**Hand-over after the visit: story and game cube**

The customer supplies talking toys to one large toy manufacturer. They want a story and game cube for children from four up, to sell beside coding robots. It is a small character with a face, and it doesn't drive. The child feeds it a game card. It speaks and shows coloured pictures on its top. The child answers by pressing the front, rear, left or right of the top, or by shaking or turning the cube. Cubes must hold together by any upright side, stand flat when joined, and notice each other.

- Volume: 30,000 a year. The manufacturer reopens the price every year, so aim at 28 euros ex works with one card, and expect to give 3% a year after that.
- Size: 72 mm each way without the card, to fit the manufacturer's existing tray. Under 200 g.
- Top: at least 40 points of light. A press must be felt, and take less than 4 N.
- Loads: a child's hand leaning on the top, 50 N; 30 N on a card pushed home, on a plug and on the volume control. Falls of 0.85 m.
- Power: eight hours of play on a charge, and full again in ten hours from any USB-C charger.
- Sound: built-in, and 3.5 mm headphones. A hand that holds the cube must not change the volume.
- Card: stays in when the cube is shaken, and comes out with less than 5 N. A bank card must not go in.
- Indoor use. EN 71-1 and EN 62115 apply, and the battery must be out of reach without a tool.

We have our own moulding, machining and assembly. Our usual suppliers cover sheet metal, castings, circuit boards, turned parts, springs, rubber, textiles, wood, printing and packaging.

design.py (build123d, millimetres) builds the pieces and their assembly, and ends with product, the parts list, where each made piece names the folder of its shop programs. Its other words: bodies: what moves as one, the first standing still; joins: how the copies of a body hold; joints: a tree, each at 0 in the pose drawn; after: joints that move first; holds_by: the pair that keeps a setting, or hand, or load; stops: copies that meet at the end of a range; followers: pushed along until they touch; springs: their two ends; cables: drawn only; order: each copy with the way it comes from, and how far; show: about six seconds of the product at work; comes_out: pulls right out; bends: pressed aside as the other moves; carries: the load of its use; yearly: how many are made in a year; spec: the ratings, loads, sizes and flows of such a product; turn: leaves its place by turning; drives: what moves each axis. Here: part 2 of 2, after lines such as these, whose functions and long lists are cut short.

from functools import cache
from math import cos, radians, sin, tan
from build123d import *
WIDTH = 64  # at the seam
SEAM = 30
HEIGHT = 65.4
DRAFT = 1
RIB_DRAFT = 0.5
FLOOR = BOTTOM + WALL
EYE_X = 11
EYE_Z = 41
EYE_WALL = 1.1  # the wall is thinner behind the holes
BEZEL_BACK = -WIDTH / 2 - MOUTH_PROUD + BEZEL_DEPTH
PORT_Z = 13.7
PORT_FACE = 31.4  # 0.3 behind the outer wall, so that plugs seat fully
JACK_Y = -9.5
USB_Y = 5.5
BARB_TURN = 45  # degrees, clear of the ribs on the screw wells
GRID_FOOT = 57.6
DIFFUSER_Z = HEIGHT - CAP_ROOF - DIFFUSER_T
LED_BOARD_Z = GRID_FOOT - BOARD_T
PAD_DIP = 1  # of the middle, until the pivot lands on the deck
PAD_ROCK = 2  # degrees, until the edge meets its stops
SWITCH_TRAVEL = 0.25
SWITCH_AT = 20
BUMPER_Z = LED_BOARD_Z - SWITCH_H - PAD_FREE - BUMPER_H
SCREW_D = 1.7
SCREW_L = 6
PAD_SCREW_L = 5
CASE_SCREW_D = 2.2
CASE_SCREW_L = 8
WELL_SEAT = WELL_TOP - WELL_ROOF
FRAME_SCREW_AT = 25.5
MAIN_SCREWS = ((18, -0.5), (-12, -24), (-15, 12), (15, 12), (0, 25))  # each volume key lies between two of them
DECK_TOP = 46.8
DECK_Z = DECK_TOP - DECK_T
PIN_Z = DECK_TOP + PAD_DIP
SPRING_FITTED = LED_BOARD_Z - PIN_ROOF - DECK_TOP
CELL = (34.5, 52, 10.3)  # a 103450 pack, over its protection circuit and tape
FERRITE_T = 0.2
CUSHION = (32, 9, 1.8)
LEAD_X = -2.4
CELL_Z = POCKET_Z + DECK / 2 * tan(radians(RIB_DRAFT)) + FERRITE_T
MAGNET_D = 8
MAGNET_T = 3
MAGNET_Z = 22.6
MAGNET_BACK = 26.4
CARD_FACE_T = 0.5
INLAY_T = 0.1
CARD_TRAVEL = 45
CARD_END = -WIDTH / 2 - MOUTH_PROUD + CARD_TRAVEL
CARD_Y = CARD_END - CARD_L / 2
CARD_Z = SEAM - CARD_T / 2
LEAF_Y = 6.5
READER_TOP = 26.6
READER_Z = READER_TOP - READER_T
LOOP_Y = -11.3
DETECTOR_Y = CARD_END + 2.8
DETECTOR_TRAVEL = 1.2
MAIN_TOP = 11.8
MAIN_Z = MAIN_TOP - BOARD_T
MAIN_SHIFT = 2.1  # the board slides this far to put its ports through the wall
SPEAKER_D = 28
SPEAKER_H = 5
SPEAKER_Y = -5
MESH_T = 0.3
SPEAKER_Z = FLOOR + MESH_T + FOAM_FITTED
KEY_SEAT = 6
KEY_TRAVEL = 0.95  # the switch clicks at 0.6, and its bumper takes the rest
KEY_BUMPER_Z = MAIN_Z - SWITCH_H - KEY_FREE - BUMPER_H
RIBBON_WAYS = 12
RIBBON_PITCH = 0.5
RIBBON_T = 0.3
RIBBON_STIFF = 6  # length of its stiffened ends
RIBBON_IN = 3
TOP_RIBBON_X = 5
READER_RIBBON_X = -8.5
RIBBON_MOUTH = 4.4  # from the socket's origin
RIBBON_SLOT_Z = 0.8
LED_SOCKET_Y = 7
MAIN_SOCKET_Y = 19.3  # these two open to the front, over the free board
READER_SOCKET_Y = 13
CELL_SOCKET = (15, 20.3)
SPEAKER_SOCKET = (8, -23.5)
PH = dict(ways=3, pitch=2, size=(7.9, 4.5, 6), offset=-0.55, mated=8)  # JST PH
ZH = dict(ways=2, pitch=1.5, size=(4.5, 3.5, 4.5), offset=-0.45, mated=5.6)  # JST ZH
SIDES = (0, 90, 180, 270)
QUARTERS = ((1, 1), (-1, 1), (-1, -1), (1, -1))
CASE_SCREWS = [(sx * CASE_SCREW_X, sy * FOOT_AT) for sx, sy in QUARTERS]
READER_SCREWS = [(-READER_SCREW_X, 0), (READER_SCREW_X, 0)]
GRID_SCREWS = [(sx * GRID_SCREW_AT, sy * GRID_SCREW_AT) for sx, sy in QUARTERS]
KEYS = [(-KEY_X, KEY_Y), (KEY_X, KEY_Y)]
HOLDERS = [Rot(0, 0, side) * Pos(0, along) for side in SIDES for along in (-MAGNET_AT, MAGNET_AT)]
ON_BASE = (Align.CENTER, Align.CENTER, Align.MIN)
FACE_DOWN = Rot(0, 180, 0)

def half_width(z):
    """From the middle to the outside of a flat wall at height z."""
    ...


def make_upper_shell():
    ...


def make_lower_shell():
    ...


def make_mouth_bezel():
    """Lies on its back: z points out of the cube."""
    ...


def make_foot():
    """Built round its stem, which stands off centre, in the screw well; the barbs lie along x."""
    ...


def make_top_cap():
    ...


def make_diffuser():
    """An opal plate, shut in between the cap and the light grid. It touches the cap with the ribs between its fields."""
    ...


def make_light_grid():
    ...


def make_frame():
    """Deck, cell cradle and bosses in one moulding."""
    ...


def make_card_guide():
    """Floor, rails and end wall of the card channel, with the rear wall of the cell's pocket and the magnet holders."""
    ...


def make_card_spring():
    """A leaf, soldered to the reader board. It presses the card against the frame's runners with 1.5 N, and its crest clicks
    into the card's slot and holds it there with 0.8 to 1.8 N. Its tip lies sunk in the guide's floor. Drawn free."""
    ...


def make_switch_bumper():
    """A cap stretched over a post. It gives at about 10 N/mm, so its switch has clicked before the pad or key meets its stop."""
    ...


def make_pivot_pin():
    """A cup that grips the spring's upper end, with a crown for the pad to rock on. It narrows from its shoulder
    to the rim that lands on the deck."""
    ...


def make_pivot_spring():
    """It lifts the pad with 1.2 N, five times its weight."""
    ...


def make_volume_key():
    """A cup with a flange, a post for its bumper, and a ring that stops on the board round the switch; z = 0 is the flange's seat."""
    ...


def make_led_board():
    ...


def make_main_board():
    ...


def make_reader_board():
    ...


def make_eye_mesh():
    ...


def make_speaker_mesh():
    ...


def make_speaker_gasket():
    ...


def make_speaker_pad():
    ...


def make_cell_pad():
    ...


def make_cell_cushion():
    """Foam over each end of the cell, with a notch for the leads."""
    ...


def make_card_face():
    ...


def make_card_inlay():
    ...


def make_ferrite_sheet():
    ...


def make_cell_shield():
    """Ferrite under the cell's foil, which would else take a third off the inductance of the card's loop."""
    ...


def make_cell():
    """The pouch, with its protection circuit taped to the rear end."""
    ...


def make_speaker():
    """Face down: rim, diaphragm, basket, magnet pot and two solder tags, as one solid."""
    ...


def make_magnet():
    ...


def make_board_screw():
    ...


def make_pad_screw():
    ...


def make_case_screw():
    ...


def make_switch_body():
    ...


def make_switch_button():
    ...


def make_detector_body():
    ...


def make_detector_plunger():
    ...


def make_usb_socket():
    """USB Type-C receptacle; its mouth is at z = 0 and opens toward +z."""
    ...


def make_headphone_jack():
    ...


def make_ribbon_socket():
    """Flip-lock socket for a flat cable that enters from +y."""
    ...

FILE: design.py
def wire_socket(ways, pitch, size, offset, mated):
    """Top-entry header, with a key slot in one wall."""
    with BuildPart() as socket:
        with Locations((0, offset, 0)):
            Box(*size, align=ON_BASE)
        with Locations((0, offset, 1.5)):
            Box(size[0] - 1, size[1] - 1, size[2], align=ON_BASE, mode=Mode.SUBTRACT)
        with Locations((0, offset + size[1] / 2, 1.5)):
            Box(pitch, 2, size[2], align=ON_BASE, mode=Mode.SUBTRACT)
    return socket.part


def wire_plug(ways, pitch, size, offset, mated):
    """Keyed, and 0.06 longer than its socket, which holds it by friction."""
    with BuildPart() as plug:
        with Locations((0, offset, 1.5)):
            Box(size[0] - 0.94, size[1] - 1.04, mated - 1.5, align=ON_BASE)
        with Locations((0, offset + size[1] / 2 - 0.5, 1.5)):
            Box(pitch - 0.1, 0.9, mated - 1.5, align=ON_BASE)
        with Locations((0, offset, size[2] + 0.6)):
            Box(size[0], size[1], mated - size[2] - 0.6, align=ON_BASE)
    return plug.part


def make_cell_socket():
    return wire_socket(**PH)


def make_cell_plug():
    return wire_plug(**PH)


def make_speaker_socket():
    return wire_socket(**ZH)


def make_speaker_plug():
    return wire_plug(**ZH)


# Where the repeated and the shared parts stand
TOP_SWITCHES = [Rot(0, 0, side) * Pos(0, SWITCH_AT, LED_BOARD_Z) * FACE_DOWN for side in SIDES]
VOLUME_SWITCHES = [Pos(x, y, MAIN_Z) * FACE_DOWN for x, y in KEYS]
MAGNETS = [holder * Pos(MAGNET_BACK, 0, MAGNET_Z) * Rot(0, 90, 0) for holder in HOLDERS]
CELL_PLACE = Pos(0, 0, CELL_Z) * Rot(-RIB_DRAFT, 0, 0)
CELL_SOCKET_PLACE = Pos(*CELL_SOCKET, MAIN_TOP) * Rot(0, 0, -90)
DETECTOR_PLACE = Pos(0, DETECTOR_Y, READER_TOP)

if __name__ == "__main__":
    screw, case_screw, foot, magnet = make_board_screw(), make_case_screw(), make_foot(), make_magnet()
    switch, button, ribbon_socket = make_switch_body(), make_switch_button(), make_ribbon_socket()
    pad_screw, bumper, eye_mesh, card_face = make_pad_screw(), make_switch_bumper(), make_eye_mesh(), make_card_face()
    cushion = make_cell_cushion()
    assembly = Compound(children=[
        Pos() * make_lower_shell(),  # Lower shell-1
        Pos() * make_upper_shell(),  # Upper shell-1
        Pos(0, BEZEL_BACK, SEAM) * Rot(90, 0, 0) * make_mouth_bezel(),  # Mouth bezel-1
        *[Pos(x, y) * Rot(0, 0, BARB_TURN + 180 * (x < 0)) * foot for x, y in CASE_SCREWS],  # Foot
        *[Pos(x, y, WELL_SEAT) * FACE_DOWN * case_screw for x, y in CASE_SCREWS],  # Case screw
        *[Pos(x, EYE_WALL - half_width(EYE_Z), EYE_Z) * Rot(-90 - DRAFT, 0, 0) * eye_mesh for x in (-EYE_X, EYE_X)],  # Eye mesh
        Pos() * make_top_cap(),  # Top cap-1
        Pos(0, 0, DIFFUSER_Z) * make_diffuser(),  # Diffuser-1
        Pos(0, 0, GRID_FOOT) * make_light_grid(),  # Light grid-1
        Pos(0, 0, LED_BOARD_Z) * make_led_board(),  # LED board-1
        *[Pos(x, y, LED_BOARD_Z) * FACE_DOWN * pad_screw for x, y in GRID_SCREWS],  # Pad screw
        *[place * switch for place in TOP_SWITCHES + VOLUME_SWITCHES],  # Switch body
        *[place * button for place in TOP_SWITCHES + VOLUME_SWITCHES],  # Switch button
        Pos(TOP_RIBBON_X, LED_SOCKET_Y, LED_BOARD_Z) * FACE_DOWN * ribbon_socket,  # Ribbon socket-1
        Pos() * make_frame(),  # Frame-1
        *[Pos(sx * FRAME_SCREW_AT, sy * FRAME_SCREW_AT, DECK_Z) * FACE_DOWN * screw for sx, sy in QUARTERS],  # Board screw
        *[Rot(0, 0, side) * Pos(0, SWITCH_AT, BUMPER_Z) * bumper for side in SIDES],  # Switch bumper
        Pos(0, 0, PIN_Z) * make_pivot_pin(),  # Pivot pin-1
        Pos(0, 0, DECK_TOP) * make_pivot_spring(),  # Pivot spring-1
        *[place * magnet for place in MAGNETS],  # Magnet
        CELL_PLACE * make_cell(),  # Cell-1
        CELL_PLACE * Pos(0, 0, CELL[2]) * make_cell_pad(),  # Cell pad-1
        CELL_PLACE * Pos(0, 0, -FERRITE_T) * make_cell_shield(),  # Cell shield-1
        *[CELL_PLACE * Pos(0, y, CUSHION[1] / 2 + 0.2) * Rot(90, 0, 0) * cushion for y in (-CELL[1] / 2, CELL[1] / 2 + CUSHION[2])],  # Cell cushion
        Pos() * make_card_guide(),  # Card guide-1
        Pos(0, 0, READER_Z) * make_reader_board(),  # Reader board-1
        Pos(0, LOOP_Y, READER_Z - FERRITE_T) * make_ferrite_sheet(),  # Ferrite sheet-1
        Pos(READER_RIBBON_X, READER_SOCKET_Y, READER_Z) * FACE_DOWN * ribbon_socket,  # Ribbon socket-2
        Pos(0, LEAF_Y, READER_TOP) * Rot(0, 0, 180) * make_card_spring(),  # Card spring-1
        DETECTOR_PLACE * make_detector_body(),  # Card detector body-1
        DETECTOR_PLACE * make_detector_plunger(),  # Card detector plunger-1
        *[Pos(x, y, READER_Z) * FACE_DOWN * screw for x, y in READER_SCREWS],  # Board screw
        Pos(0, 0, MAIN_Z) * make_main_board(),  # Main board-1
        *[Pos(x, y, MAIN_TOP) * screw for x, y in MAIN_SCREWS],  # Board screw
        *[Pos(x, MAIN_SOCKET_Y, MAIN_TOP) * Rot(0, 0, 180) * ribbon_socket for x in (TOP_RIBBON_X, READER_RIBBON_X)],  # Ribbon socket
        Pos(PORT_FACE, USB_Y, PORT_Z) * Rot(90, 90, 0) * make_usb_socket(),  # USB socket-1
        Pos(PORT_FACE, JACK_Y, PORT_Z) * Rot(90, 90, 0) * make_headphone_jack(),  # Headphone jack-1
        CELL_SOCKET_PLACE * make_cell_socket(),  # Cell socket-1
        CELL_SOCKET_PLACE * make_cell_plug(),  # Cell plug-1
        Pos(*SPEAKER_SOCKET, MAIN_TOP) * make_speaker_socket(),  # Speaker socket-1
        Pos(*SPEAKER_SOCKET, MAIN_TOP) * make_speaker_plug(),  # Speaker plug-1
        Pos(0, SPEAKER_Y, FLOOR) * make_speaker_mesh(),  # Speaker mesh-1
        Pos(0, SPEAKER_Y, FLOOR + MESH_T) * make_speaker_gasket(),  # Speaker gasket-1
        Pos(0, SPEAKER_Y, SPEAKER_Z) * make_speaker(),  # Speaker-1
        Pos(0, SPEAKER_Y, SPEAKER_Z + SPEAKER_H) * make_speaker_pad(),  # Speaker pad-1
        *[Pos(x, y, KEY_SEAT) * make_volume_key() for x, y in KEYS],  # Volume key
        *[Pos(x, y, KEY_BUMPER_Z) * bumper for x, y in KEYS],  # Switch bumper
        *[Pos(0, CARD_Y, z) * card_face for z in (CARD_Z, CARD_Z + CARD_FACE_T + INLAY_T)],  # Card face
        Pos(0, CARD_Y, CARD_Z + CARD_FACE_T) * make_card_inlay(),  # Card inlay-1
    ])


def copies(name, first, last):
    return [f"{name}-{n}" for n in range(first, last + 1)]


def made(folder, material, finish, **more):
    return {"folder": folder, "material": material, "finish": finish, **more}


def bought(name, material, finish, grams):
    return {"bought": name, "material": material, "finish": finish, "grams": grams}


def ribbon(path):
    """A flat cable on the side x, along (body, y, z, direction) points; drawn as its conductors side by side."""
    x, *points = path
    return [{"d": RIBBON_T, "finish": "white plastic",
             "through": [[body, [x + (k - (RIBBON_WAYS - 1) / 2) * RIBBON_PITCH, y, z], way] for body, y, z, way in points]}
            for k in range(RIBBON_WAYS)]


def lead(d, colour, points):
    return {"d": d, "finish": f"{colour} plastic", "through": [["case", list(at), way] for at, way in points]}


def cell_lead(n, colour):
    """From the plug in a flat loop under the reader board, then up the rear wall to the cell; n counts across the three leads."""
    (x, y), z, bend = (CELL_SOCKET[0], CELL_SOCKET[1] + n * PH["pitch"]), 22.9, 3
    near, far, turn, exit_z = LEAD_X + n * 1.1, CELL_SOCKET[0] - 7 - n * 1.1, -2, CELL_Z + 3.6
    return lead(1, colour, [
        ((x, y, MAIN_TOP + PH["mated"] - 1), UP), ((x, y, z - bend), UP), ((x - bend, y, z), LEFT), ((far, y - x + bend + far, z), FRONT),
        ((far, turn, z), FRONT), (((near + far) / 2, turn - (far - near) / 2, z), LEFT), ((near, turn, z), REAR),
        ((near, REAR_WAY - bend, z), REAR), ((near, REAR_WAY, z + bend), UP), ((near, REAR_WAY, exit_z - bend), UP),
        ((near, REAR_WAY - bend, exit_z), FRONT), ((near, CELL[1] / 2 - 0.5, exit_z), FRONT)])


UP, DOWN, FRONT, REAR, LEFT, RIGHT = [0, 0, 1], [0, 0, -1], [0, -1, 0], [0, 1, 0], [-1, 0, 0], [1, 0, 0]
MINT = "#a3d5d3 plastic"
DOME_SWITCH = "tactile dome switch 5.1 x 5.1 x 1.5 mm, 1.6 N, 12 V 50 mA"
CARD_DETECTOR = "detector switch, side push, 0.3 N, 5 V 1 mA"
REAR_WAY = 29.1  # where the leads and the top ribbon pass behind the card guide

# Where the stiffened ends of the ribbons lie: at the bottom of each socket, and clear of its mouth
MAIN_END = [MAIN_SOCKET_Y - RIBBON_MOUTH + RIBBON_IN - stiff for stiff in (0, RIBBON_STIFF)]
LED_END, READER_END = ([y + RIBBON_MOUTH - RIBBON_IN + stiff for stiff in (RIBBON_STIFF, 0)] for y in (LED_SOCKET_Y, READER_SOCKET_Y))
# Each ribbon leaves the main board in one loop, which rolls forward as the case closes and lets the halves lie side by side.
LOOP_TOP = 20.6
MAIN_LOOP = [*[("case", y, MAIN_TOP + RIBBON_SLOT_Z, FRONT) for y in MAIN_END], ("case", 4, 15.2, FRONT), ("case", -11, 15.2, FRONT),
             ("case", -13.7, 17.9, UP), ("case", -11, LOOP_TOP, REAR)]

product = {
    "name": "Story and game cube",
    "yearly": 30000,
    "pieces": {
        "Lower shell": made("lower_shell", "ABS", MINT),
        "Upper shell": made("upper_shell", "ABS", MINT),
        "Mouth bezel": made("mouth_bezel", "ABS", "#f0eeec plastic"),
        "Foot": made("foot", "TPU", "#93cbc8 rubber"),
        "Top cap": made("top_cap", "PC", "clear amber"),
        "Diffuser": made("diffuser", "PC", "#ffc02e plastic"),
        "Light grid": made("light_grid", "ABS", "white plastic"),
        "Frame": made("frame", "ABS", "black plastic"),
        "Card guide": made("card_guide", "ABS", "black plastic"),
        "Card spring": made("card_spring", "phosphor bronze", "phosphor bronze", flexible=True),
        "Switch bumper": made("switch_bumper", "silicone", "grey rubber"),
        "Pivot pin": made("pivot_pin", "acetal (POM)", "white plastic"),
        "Pivot spring": made("pivot_spring", "stainless steel 304", "stainless steel"),
        "Volume key": made("volume_key", "ABS", MINT),
        # The three boards are lacquered once soldered, but for sockets, switches, card spring and the spots where pin, stops and keys bear
        "LED board": made("led_board", "FR4", "white plastic"),
        "Main board": made("main_board", "FR4", "green plastic"),
        "Reader board": made("reader_board", "FR4", "black plastic"),
        "Eye mesh": made("eye_mesh", "fabric", "black fabric"),
        "Speaker mesh": made("speaker_mesh", "fabric", "black fabric"),
        "Speaker gasket": made("speaker_gasket", "foam", "black foam"),
        "Speaker pad": made("speaker_pad", "foam", "black foam"),
        "Cell pad": made("cell_pad", "foam", "black foam"),
        "Cell cushion": made("cell_cushion", "foam", "black foam"),
        "Card face": made("card_face", "PVC", "#5f9e35 plastic"),
        "Card inlay": bought("NFC inlay 13.56 MHz, aluminium loop 28 x 36 mm on PET", "PET", "white plastic", 0.3),
        "Ferrite sheet": bought("self-adhesive NFC ferrite sheet 32 x 23 x 0.2 mm", "ferrite", "dark grey plastic", 0.5),
        "Cell shield": bought("self-adhesive NFC ferrite sheet 33 x 48 x 0.2 mm", "ferrite", "dark grey plastic", 1.1),
        "Cell": bought("lithium polymer cell 103450, 3.7 V 2000 mAh, 52 x 34.5 x 10.3 mm with sealed protection circuit and 10k thermistor", "aluminium", "aluminium", 38),
        "Speaker": bought("speaker 28 mm, 8 ohm 1 W", "steel", "zinc steel", 6),
        "Magnet": {"bought": f"MAGNET {MAGNET_D}x{MAGNET_T}"},
        "Board screw": {"bought": f"TAPPING {SCREW_D}x{SCREW_L}"},
        "Pad screw": {"bought": f"TAPPING {SCREW_D}x{PAD_SCREW_L}"},
        "Case screw": {"bought": f"TAPPING {CASE_SCREW_D}x{CASE_SCREW_L}"},
        "Switch body": bought(DOME_SWITCH, "PA6", "stainless steel", 0.08),
        "Switch button": bought(DOME_SWITCH, "brass", "brass", 0.02),
        "Card detector body": bought(CARD_DETECTOR, "PA6", "black plastic", 0.12),
        "Card detector plunger": bought(CARD_DETECTOR, "acetal (POM)", "white plastic", 0.01),
        "USB socket": bought("USB-C receptacle GCT USB4085, 16 pins, 5 V 3 A", "stainless steel", "stainless steel", 0.9) | {"inside": "black plastic"},
        "Headphone jack": bought("3.5 mm stereo jack socket, mid-mount, with detect contact", "PA6", "black plastic", 0.7),
        "Ribbon socket": bought("FFC connector, 12 ways, 0.5 mm pitch, 0.5 A a way", "PA6", "#e8dfc8 plastic", 0.2),
        "Cell socket": bought("JST PH header, 3 ways, 2 A", "PA6", "#f2eee0 plastic", 0.2),
        "Cell plug": bought("JST PH plug, 3 ways, 2 A", "PA6", "white plastic", 0.2),
        "Speaker socket": bought("JST ZH header, 2 ways, 1 A", "PA6", "#f2eee0 plastic", 0.1),
        "Speaker plug": bought("JST ZH plug, 2 ways, 1 A", "PA6", "white plastic", 0.1),
    },
    "bodies": {
        "case": ["Lower shell-1"],
        "pivot": ["Pivot pin-1"],
        "pad": ["Top cap-1", "Diffuser-1", "Light grid-1", "LED board-1", "Ribbon socket-1", *copies("Pad screw", 1, 4), *copies("Switch body", 1, 4)],
        **{f"button {n}": [f"Switch button-{n}"] for n in range(1, 7)},
        "volume down": ["Volume key-1", "Switch bumper-5"],
        "volume up": ["Volume key-2", "Switch bumper-6"],
        "card": ["Card face-1", "Card face-2", "Card inlay-1"],
        "detector": ["Card detector plunger-1"],
    },
    "joins": [
        ["Top cap-1", "Light grid-1", "snap"],
        *[[name, "Lower shell-1", "snap"] for name in copies("Foot", 1, 4)],  # pushed in with the barbs wetted
        *[[name, "Frame-1", "press"] for name in copies("Switch bumper", 1, 4)],
        *[[f"Switch bumper-{n + 4}", f"Volume key-{n}", "press"] for n in (1, 2)],
        *[[name, "Upper shell-1", "glue"] for name in copies("Eye mesh", 1, 2)],
        *[[name, "Card guide-1", "glue"] for name in copies("Magnet", 1, 8)],
        *[[name, "LED board-1", "solder"] for name in ["Ribbon socket-1", *copies("Switch body", 1, 4)]],
        *[[name, "Reader board-1", "solder"] for name in ("Ribbon socket-2", "Card detector body-1", "Card spring-1")],
        *[[name, "Main board-1", "solder"] for name in ("Ribbon socket-3", "Ribbon socket-4", "Switch body-5", "Switch body-6",
                                                        "USB socket-1", "Headphone jack-1", "Cell socket-1", "Speaker socket-1")],
        # The plugs have friction locks, and pull out by hand
        ["Cell plug-1", "Cell socket-1", "press"],
        ["Speaker plug-1", "Speaker socket-1", "press"],
        ["Ferrite sheet-1", "Reader board-1", "glue"],
        *[[name, "Cell-1", "glue"] for name in ("Cell pad-1", "Cell shield-1", *copies("Cell cushion", 1, 2))],
        ["Speaker mesh-1", "Lower shell-1", "glue"],
        ["Speaker gasket-1", "Speaker mesh-1", "glue"],
        ["Speaker-1", "Speaker gasket-1", "glue"],
        ["Speaker pad-1", "Speaker-1", "glue"],
        ["Card face-1", "Card inlay-1", "glue"],
        ["Card face-2", "Card inlay-1", "glue"],
    ],
    "joints": [
        {"name": "press", "type": "slide", "on": "case", "moves": "pivot", "at": [0, 0, PIN_Z], "axis": DOWN, "range": [0, PAD_DIP], "holds_by": "hand"},
        # A finger tips the pad about its far flange, dip and rock in one move; turn is only the play between the ribs
        {"name": "rock", "type": "ball", "on": "pivot", "moves": "pad", "at": [0, 0, LED_BOARD_Z], "axis": UP,
         "range": {"tilt": [-PAD_ROCK, PAD_ROCK], "lean": [-PAD_ROCK, PAD_ROCK], "turn": [-0.3, 0.3]}, "after": {"press": PAD_DIP}, "holds_by": "hand"},
        {"name": "card", "type": "slide", "on": "case", "moves": "card", "at": [0, CARD_Y, SEAM], "axis": FRONT, "range": [0, CARD_TRAVEL + 3],
         "comes_out": True, "holds_by": ["Card spring-1", "Card face-1"]},
        {"name": "detector", "type": "slide", "on": "case", "moves": "detector", "at": [0, CARD_END, SEAM], "axis": FRONT, "range": [0, DETECTOR_TRAVEL]},
        *[{"name": name, "type": "slide", "on": "case", "moves": name, "at": [x, y, KEY_SEAT], "axis": UP, "range": [0, KEY_TRAVEL], "holds_by": "hand"}
          for name, (x, y) in zip(("volume down", "volume up"), KEYS)],
        *[{"name": f"button {n}", "type": "slide", "on": "pad" if n <= 4 else "case", "moves": f"button {n}", "at": list(place.position), "axis": UP, "range": [0, SWITCH_TRAVEL]}
          for n, place in enumerate(TOP_SWITCHES + VOLUME_SWITCHES, 1)],
    ],
    "stops": [
        {"joint": "press", "at": 0, "between": ["Top cap-1", "Upper shell-1"]},
        {"joint": "press", "at": PAD_DIP, "between": ["Pivot pin-1", "Frame-1"]},
        {"joint": "card", "at": 0, "between": ["Card face-1", "Card guide-1"]},
        *[{"joint": name, "at": at, "between": [f"Volume key-{n}", other]}
          for n, name in enumerate(("volume down", "volume up"), 1) for at, other in ((0, "Lower shell-1"), (KEY_TRAVEL, "Main board-1"))],
    ],
    "followers": [
        *[{"joint": f"button {n}", "between": [f"Switch button-{n}", f"Switch bumper-{n}"], "toward": -1} for n in range(1, 7)],
        {"joint": "detector", "between": ["Card detector plunger-1", "Card face-1"], "toward": 1},
    ],
    "bends": [["Card spring-1", "Card face-1"], *[[f"Switch bumper-{n}", f"Switch button-{n}"] for n in range(1, 7)]],
    "drives": [],  # every axis is moved by hand
    "springs": [{"copy": "Pivot spring-1", "from": ["case", [0, 0, DECK_TOP]], "to": ["pivot", [0, 0, DECK_TOP + SPRING_FITTED]]}],
    # Supply rails
    #   VBUS   5 V from the USB socket through a 3 A fuse; a TVS array beside the socket guards its data and CC lines.
    #          The processor reads the CC pins: a source that offers 1.5 A or more feeds the charger (0.45 A) and VSYS (1 A);
    #          any other feeds the charger alone, and the cube runs from the cell meanwhile
    #   VBAT   3 to 4.2 V, 1.4 A in peaks, from the cell over the red and black leads. The yellow lead is its thermistor:
    #          from 40 C the processor dims the lights, and at 45 C the charger stops
    #   VSYS   4.5 V and 1 A from USB, or the cell down to 3.4 V and then 1.4 A in peaks: 3.3 V converter 0.45 A, VTOP 0.55 A, speaker amplifier 0.4 A
    #   +3V3   stepped down from VSYS, 0.42 A in peaks: radio module, flash, codec, accelerometer, Hall sensors, and over its ribbon the reader
    #   +1V8   20 mA: the codec's core
    #   VTOP   VSYS, off in sleep and switched on softly, over three ways of the top ribbon to the LED board
    #   VLED   4.5 V, stepped up from VTOP: 49 lights and their level shifter.
    # In play the logic takes 0.22 W (radio off, the reader's field on only as a card goes in), speech 0.15 W, and the lights 0.44 W
    # (85 mA: the whole top amber at a sixth of full current). The cell gives 6.8 Wh down to 3.4 V: 8.4 hours at 0.81 W.
    # The top ribbon also carries the lights' data and the four pad switches.
    # The reader's ribbon carries SPI, reset, interrupt and the card detector.
    # The codec drives the speaker over its two leads, and the jack on the main board.
    "cables": [
        *ribbon([TOP_RIBBON_X, *MAIN_LOOP, ("case", REAR_WAY - 2.5, LOOP_TOP, REAR), ("case", REAR_WAY, LOOP_TOP + 2.5, UP), ("case", REAR_WAY, 46.1, UP),
                 ("case", REAR_WAY - 2.5, 48.6, FRONT), ("pad", LED_END[0] + 4, 48.6, FRONT), ("pad", LED_END[0] + 2, 50.6, UP),
                 ("pad", LED_END[0] + 2, 53.6, UP), *[("pad", y, LED_BOARD_Z - RIBBON_SLOT_Z, FRONT) for y in LED_END]]),
        *ribbon([READER_RIBBON_X, *MAIN_LOOP, ("case", READER_END[0], LOOP_TOP, REAR), ("case", READER_END[0] + 2.1, LOOP_TOP + 2.1, UP),
                 *[("case", y, READER_Z - RIBBON_SLOT_Z, FRONT) for y in READER_END]]),
        *[cell_lead(n, colour) for n, colour in ((1, "black"), (0, "yellow"), (-1, "red"))],
        *[lead(0.7, colour, [((1.5 * side, SPEAKER_Y - SPEAKER_D / 2 + 2, SPEAKER_Z + 2.8), FRONT), ((1.5 * side, -24.5, SPEAKER_Z + 2.8), FRONT),
                             ((1.5 * side, -27.2, 11), UP), ((1.5 * side, -27.2, 18), UP),
                             ((SPEAKER_SOCKET[0] - side * ZH["pitch"] / 2, SPEAKER_SOCKET[1], MAIN_TOP + ZH["mated"]), DOWN),
                             ((SPEAKER_SOCKET[0] - side * ZH["pitch"] / 2, SPEAKER_SOCKET[1], MAIN_TOP + ZH["mated"] - 1), DOWN)])
          for side, colour in ((-1, "red"), (1, "black"))],
    ],
    "order": [
        {"put": ["Lower shell-1"]},
        {"put": ["Speaker mesh-1"], "from": UP, "travel": 35},
        {"put": ["Speaker gasket-1"], "from": UP, "travel": 35},
        {"put": ["Speaker-1"], "from": UP, "travel": 35},
        {"put": ["Speaker pad-1"], "from": UP, "travel": 35},
        {"put": copies("Volume key", 1, 2), "from": UP, "travel": 35},
        {"put": copies("Switch bumper", 5, 6), "from": UP, "travel": 35},
        {"group": "main board", "steps": [
            {"put": ["Main board-1"]},
            {"put": ["Switch body-5", "Switch button-5"], "from": DOWN, "travel": 10},
            {"put": ["Switch body-6", "Switch button-6"], "from": DOWN, "travel": 10},
            {"put": ["USB socket-1", "Headphone jack-1", "Ribbon socket-3", "Ribbon socket-4", "Cell socket-1", "Speaker socket-1"], "from": UP, "travel": 10}]},
        {"put": ["@main board"], "path": [[-MAIN_SHIFT, 0, 0], [0, 0, 30]]},
        {"put": copies("Board screw", 7, 11), "from": UP, "travel": 30},
        {"put": ["Speaker plug-1"], "from": UP, "travel": 25},
        # The top half is built upside down.
        {"group": "top half", "steps": [
            {"put": ["Upper shell-1"]},
            {"put": copies("Eye mesh", 1, 2), "path": [[0, 5, 0], [0, 0, -20]]},
            {"group": "pad", "steps": [
                {"put": ["LED board-1"]},
                *[{"put": [f"Switch body-{n}", f"Switch button-{n}"], "from": DOWN, "travel": 10} for n in range(1, 5)],
                {"put": ["Ribbon socket-1"], "from": DOWN, "travel": 10},
                {"put": ["Light grid-1"], "from": UP, "travel": 10},
                {"put": copies("Pad screw", 1, 4), "from": DOWN, "travel": 10},
                {"put": ["Diffuser-1"], "from": UP, "travel": 10},
                {"put": ["Top cap-1"], "from": UP, "travel": 15}]},
            {"put": ["@pad"], "from": DOWN, "travel": 40},
            {"group": "frame", "steps": [
                {"put": ["Frame-1"]},
                {"put": copies("Switch bumper", 1, 4), "from": UP, "travel": 15},
                {"put": ["Pivot spring-1"], "from": UP, "travel": 15},
                {"put": ["Pivot pin-1"], "from": UP, "travel": 15},
                {"group": "cell", "steps": [
                    {"put": ["Cell-1"]},
                    {"put": ["Cell pad-1"], "from": UP, "travel": 5},
                    {"put": ["Cell shield-1"], "from": DOWN, "travel": 5},
                    {"put": ["Cell cushion-1"], "from": FRONT, "travel": 5},
                    {"put": ["Cell cushion-2"], "from": REAR, "travel": 5}]},
                {"put": ["@cell"], "from": [0, cos(radians(RIB_DRAFT)), -sin(radians(RIB_DRAFT))], "travel": 60}]},
            {"put": ["@frame"], "from": DOWN, "travel": 35},
            {"put": copies("Board screw", 1, 4), "from": DOWN, "travel": 30},
            {"put": ["Mouth bezel-1"], "from": DOWN, "travel": 15},
            {"group": "guide", "steps": [
                {"put": ["Card guide-1"]},
                *[{"put": copies("Magnet", 2 * n + 1, 2 * n + 2), "from": way, "travel": 10} for n, way in enumerate((RIGHT, REAR, LEFT, FRONT))]]},
            {"put": ["@guide"], "from": DOWN, "travel": 20},
            {"group": "reader", "steps": [
                {"put": ["Reader board-1"]},
                {"put": ["Ribbon socket-2", "Ferrite sheet-1"], "from": DOWN, "travel": 10},
                {"put": ["Card spring-1"], "from": UP, "travel": 10},
                {"put": ["Card detector body-1", "Card detector plunger-1"], "from": UP, "travel": 10}]},
            {"put": ["@reader"], "from": DOWN, "travel": 15},
            {"put": copies("Board screw", 5, 6), "from": DOWN, "travel": 15}]},
        # With the top half lying open at the rear, both ribbons are pushed into the main board from its middle, and the cell is plugged in last
        {"put": ["Cell plug-1"], "from": UP, "travel": 25},
        {"put": ["@top half"], "from": UP, "travel": 20},
        {"put": copies("Case screw", 1, 4), "from": DOWN, "travel": 35},
        {"put": copies("Foot", 1, 4), "from": DOWN, "travel": 25},
        {"group": "card", "steps": [{"put": ["Card face-1"]}, {"put": ["Card inlay-1"], "from": UP, "travel": 5}, {"put": ["Card face-2"], "from": UP, "travel": 5}]},
        {"put": ["@card"], "from": FRONT, "travel": CARD_TRAVEL + 5},
    ],
    "show": [
        {"move": {"card": CARD_TRAVEL}, "seconds": 0.9},
        {"move": {"press": PAD_DIP}, "seconds": 0.2},
        {"move": {"rock.tilt": PAD_ROCK}, "seconds": 0.3},
        {"light": True, "seconds": 0.3},
        {"move": {"press": 0, "rock.tilt": 0}, "seconds": 0.3},
        {"move": {"card": 0}, "seconds": 1.3},
        {"move": {"press": PAD_DIP, "rock.tilt": -PAD_ROCK}, "seconds": 0.4},
        {"move": {"rock.tilt": 0, "rock.lean": PAD_ROCK}, "seconds": 0.5},
        {"move": {"rock.lean": -PAD_ROCK}, "seconds": 0.6},
        {"move": {"press": 0, "rock.lean": 0}, "seconds": 0.3},
        {"move": {"volume up": KEY_TRAVEL}, "seconds": 0.3},
        {"move": {"volume up": 0, "volume down": KEY_TRAVEL}, "seconds": 0.3},
        {"move": {"volume down": 0}, "seconds": 0.3},
    ],
    "carries": [{"on": ["Top cap-1"], "newtons": 50}],
    "spec": {
        "size": [WIDTH, None, HEIGHT],
        "grams": 160,
        "volts": 3.7,
        "watts": 0.8,
        "run_hours": 8,
        # A card rammed home, a plug pushed in, a hard thumb on a volume key, and the cell stopped in 2.5 mm after a fall of 0.85 m
        "loads": [{"on": "Card face-1", "newtons": 30, "way": REAR}, {"on": "USB socket-1", "newtons": 30, "way": LEFT},
                  {"on": "Volume key-2", "newtons": 30, "way": UP}, {"on": "Cell-1", "newtons": 130, "way": REAR}],
    },
}
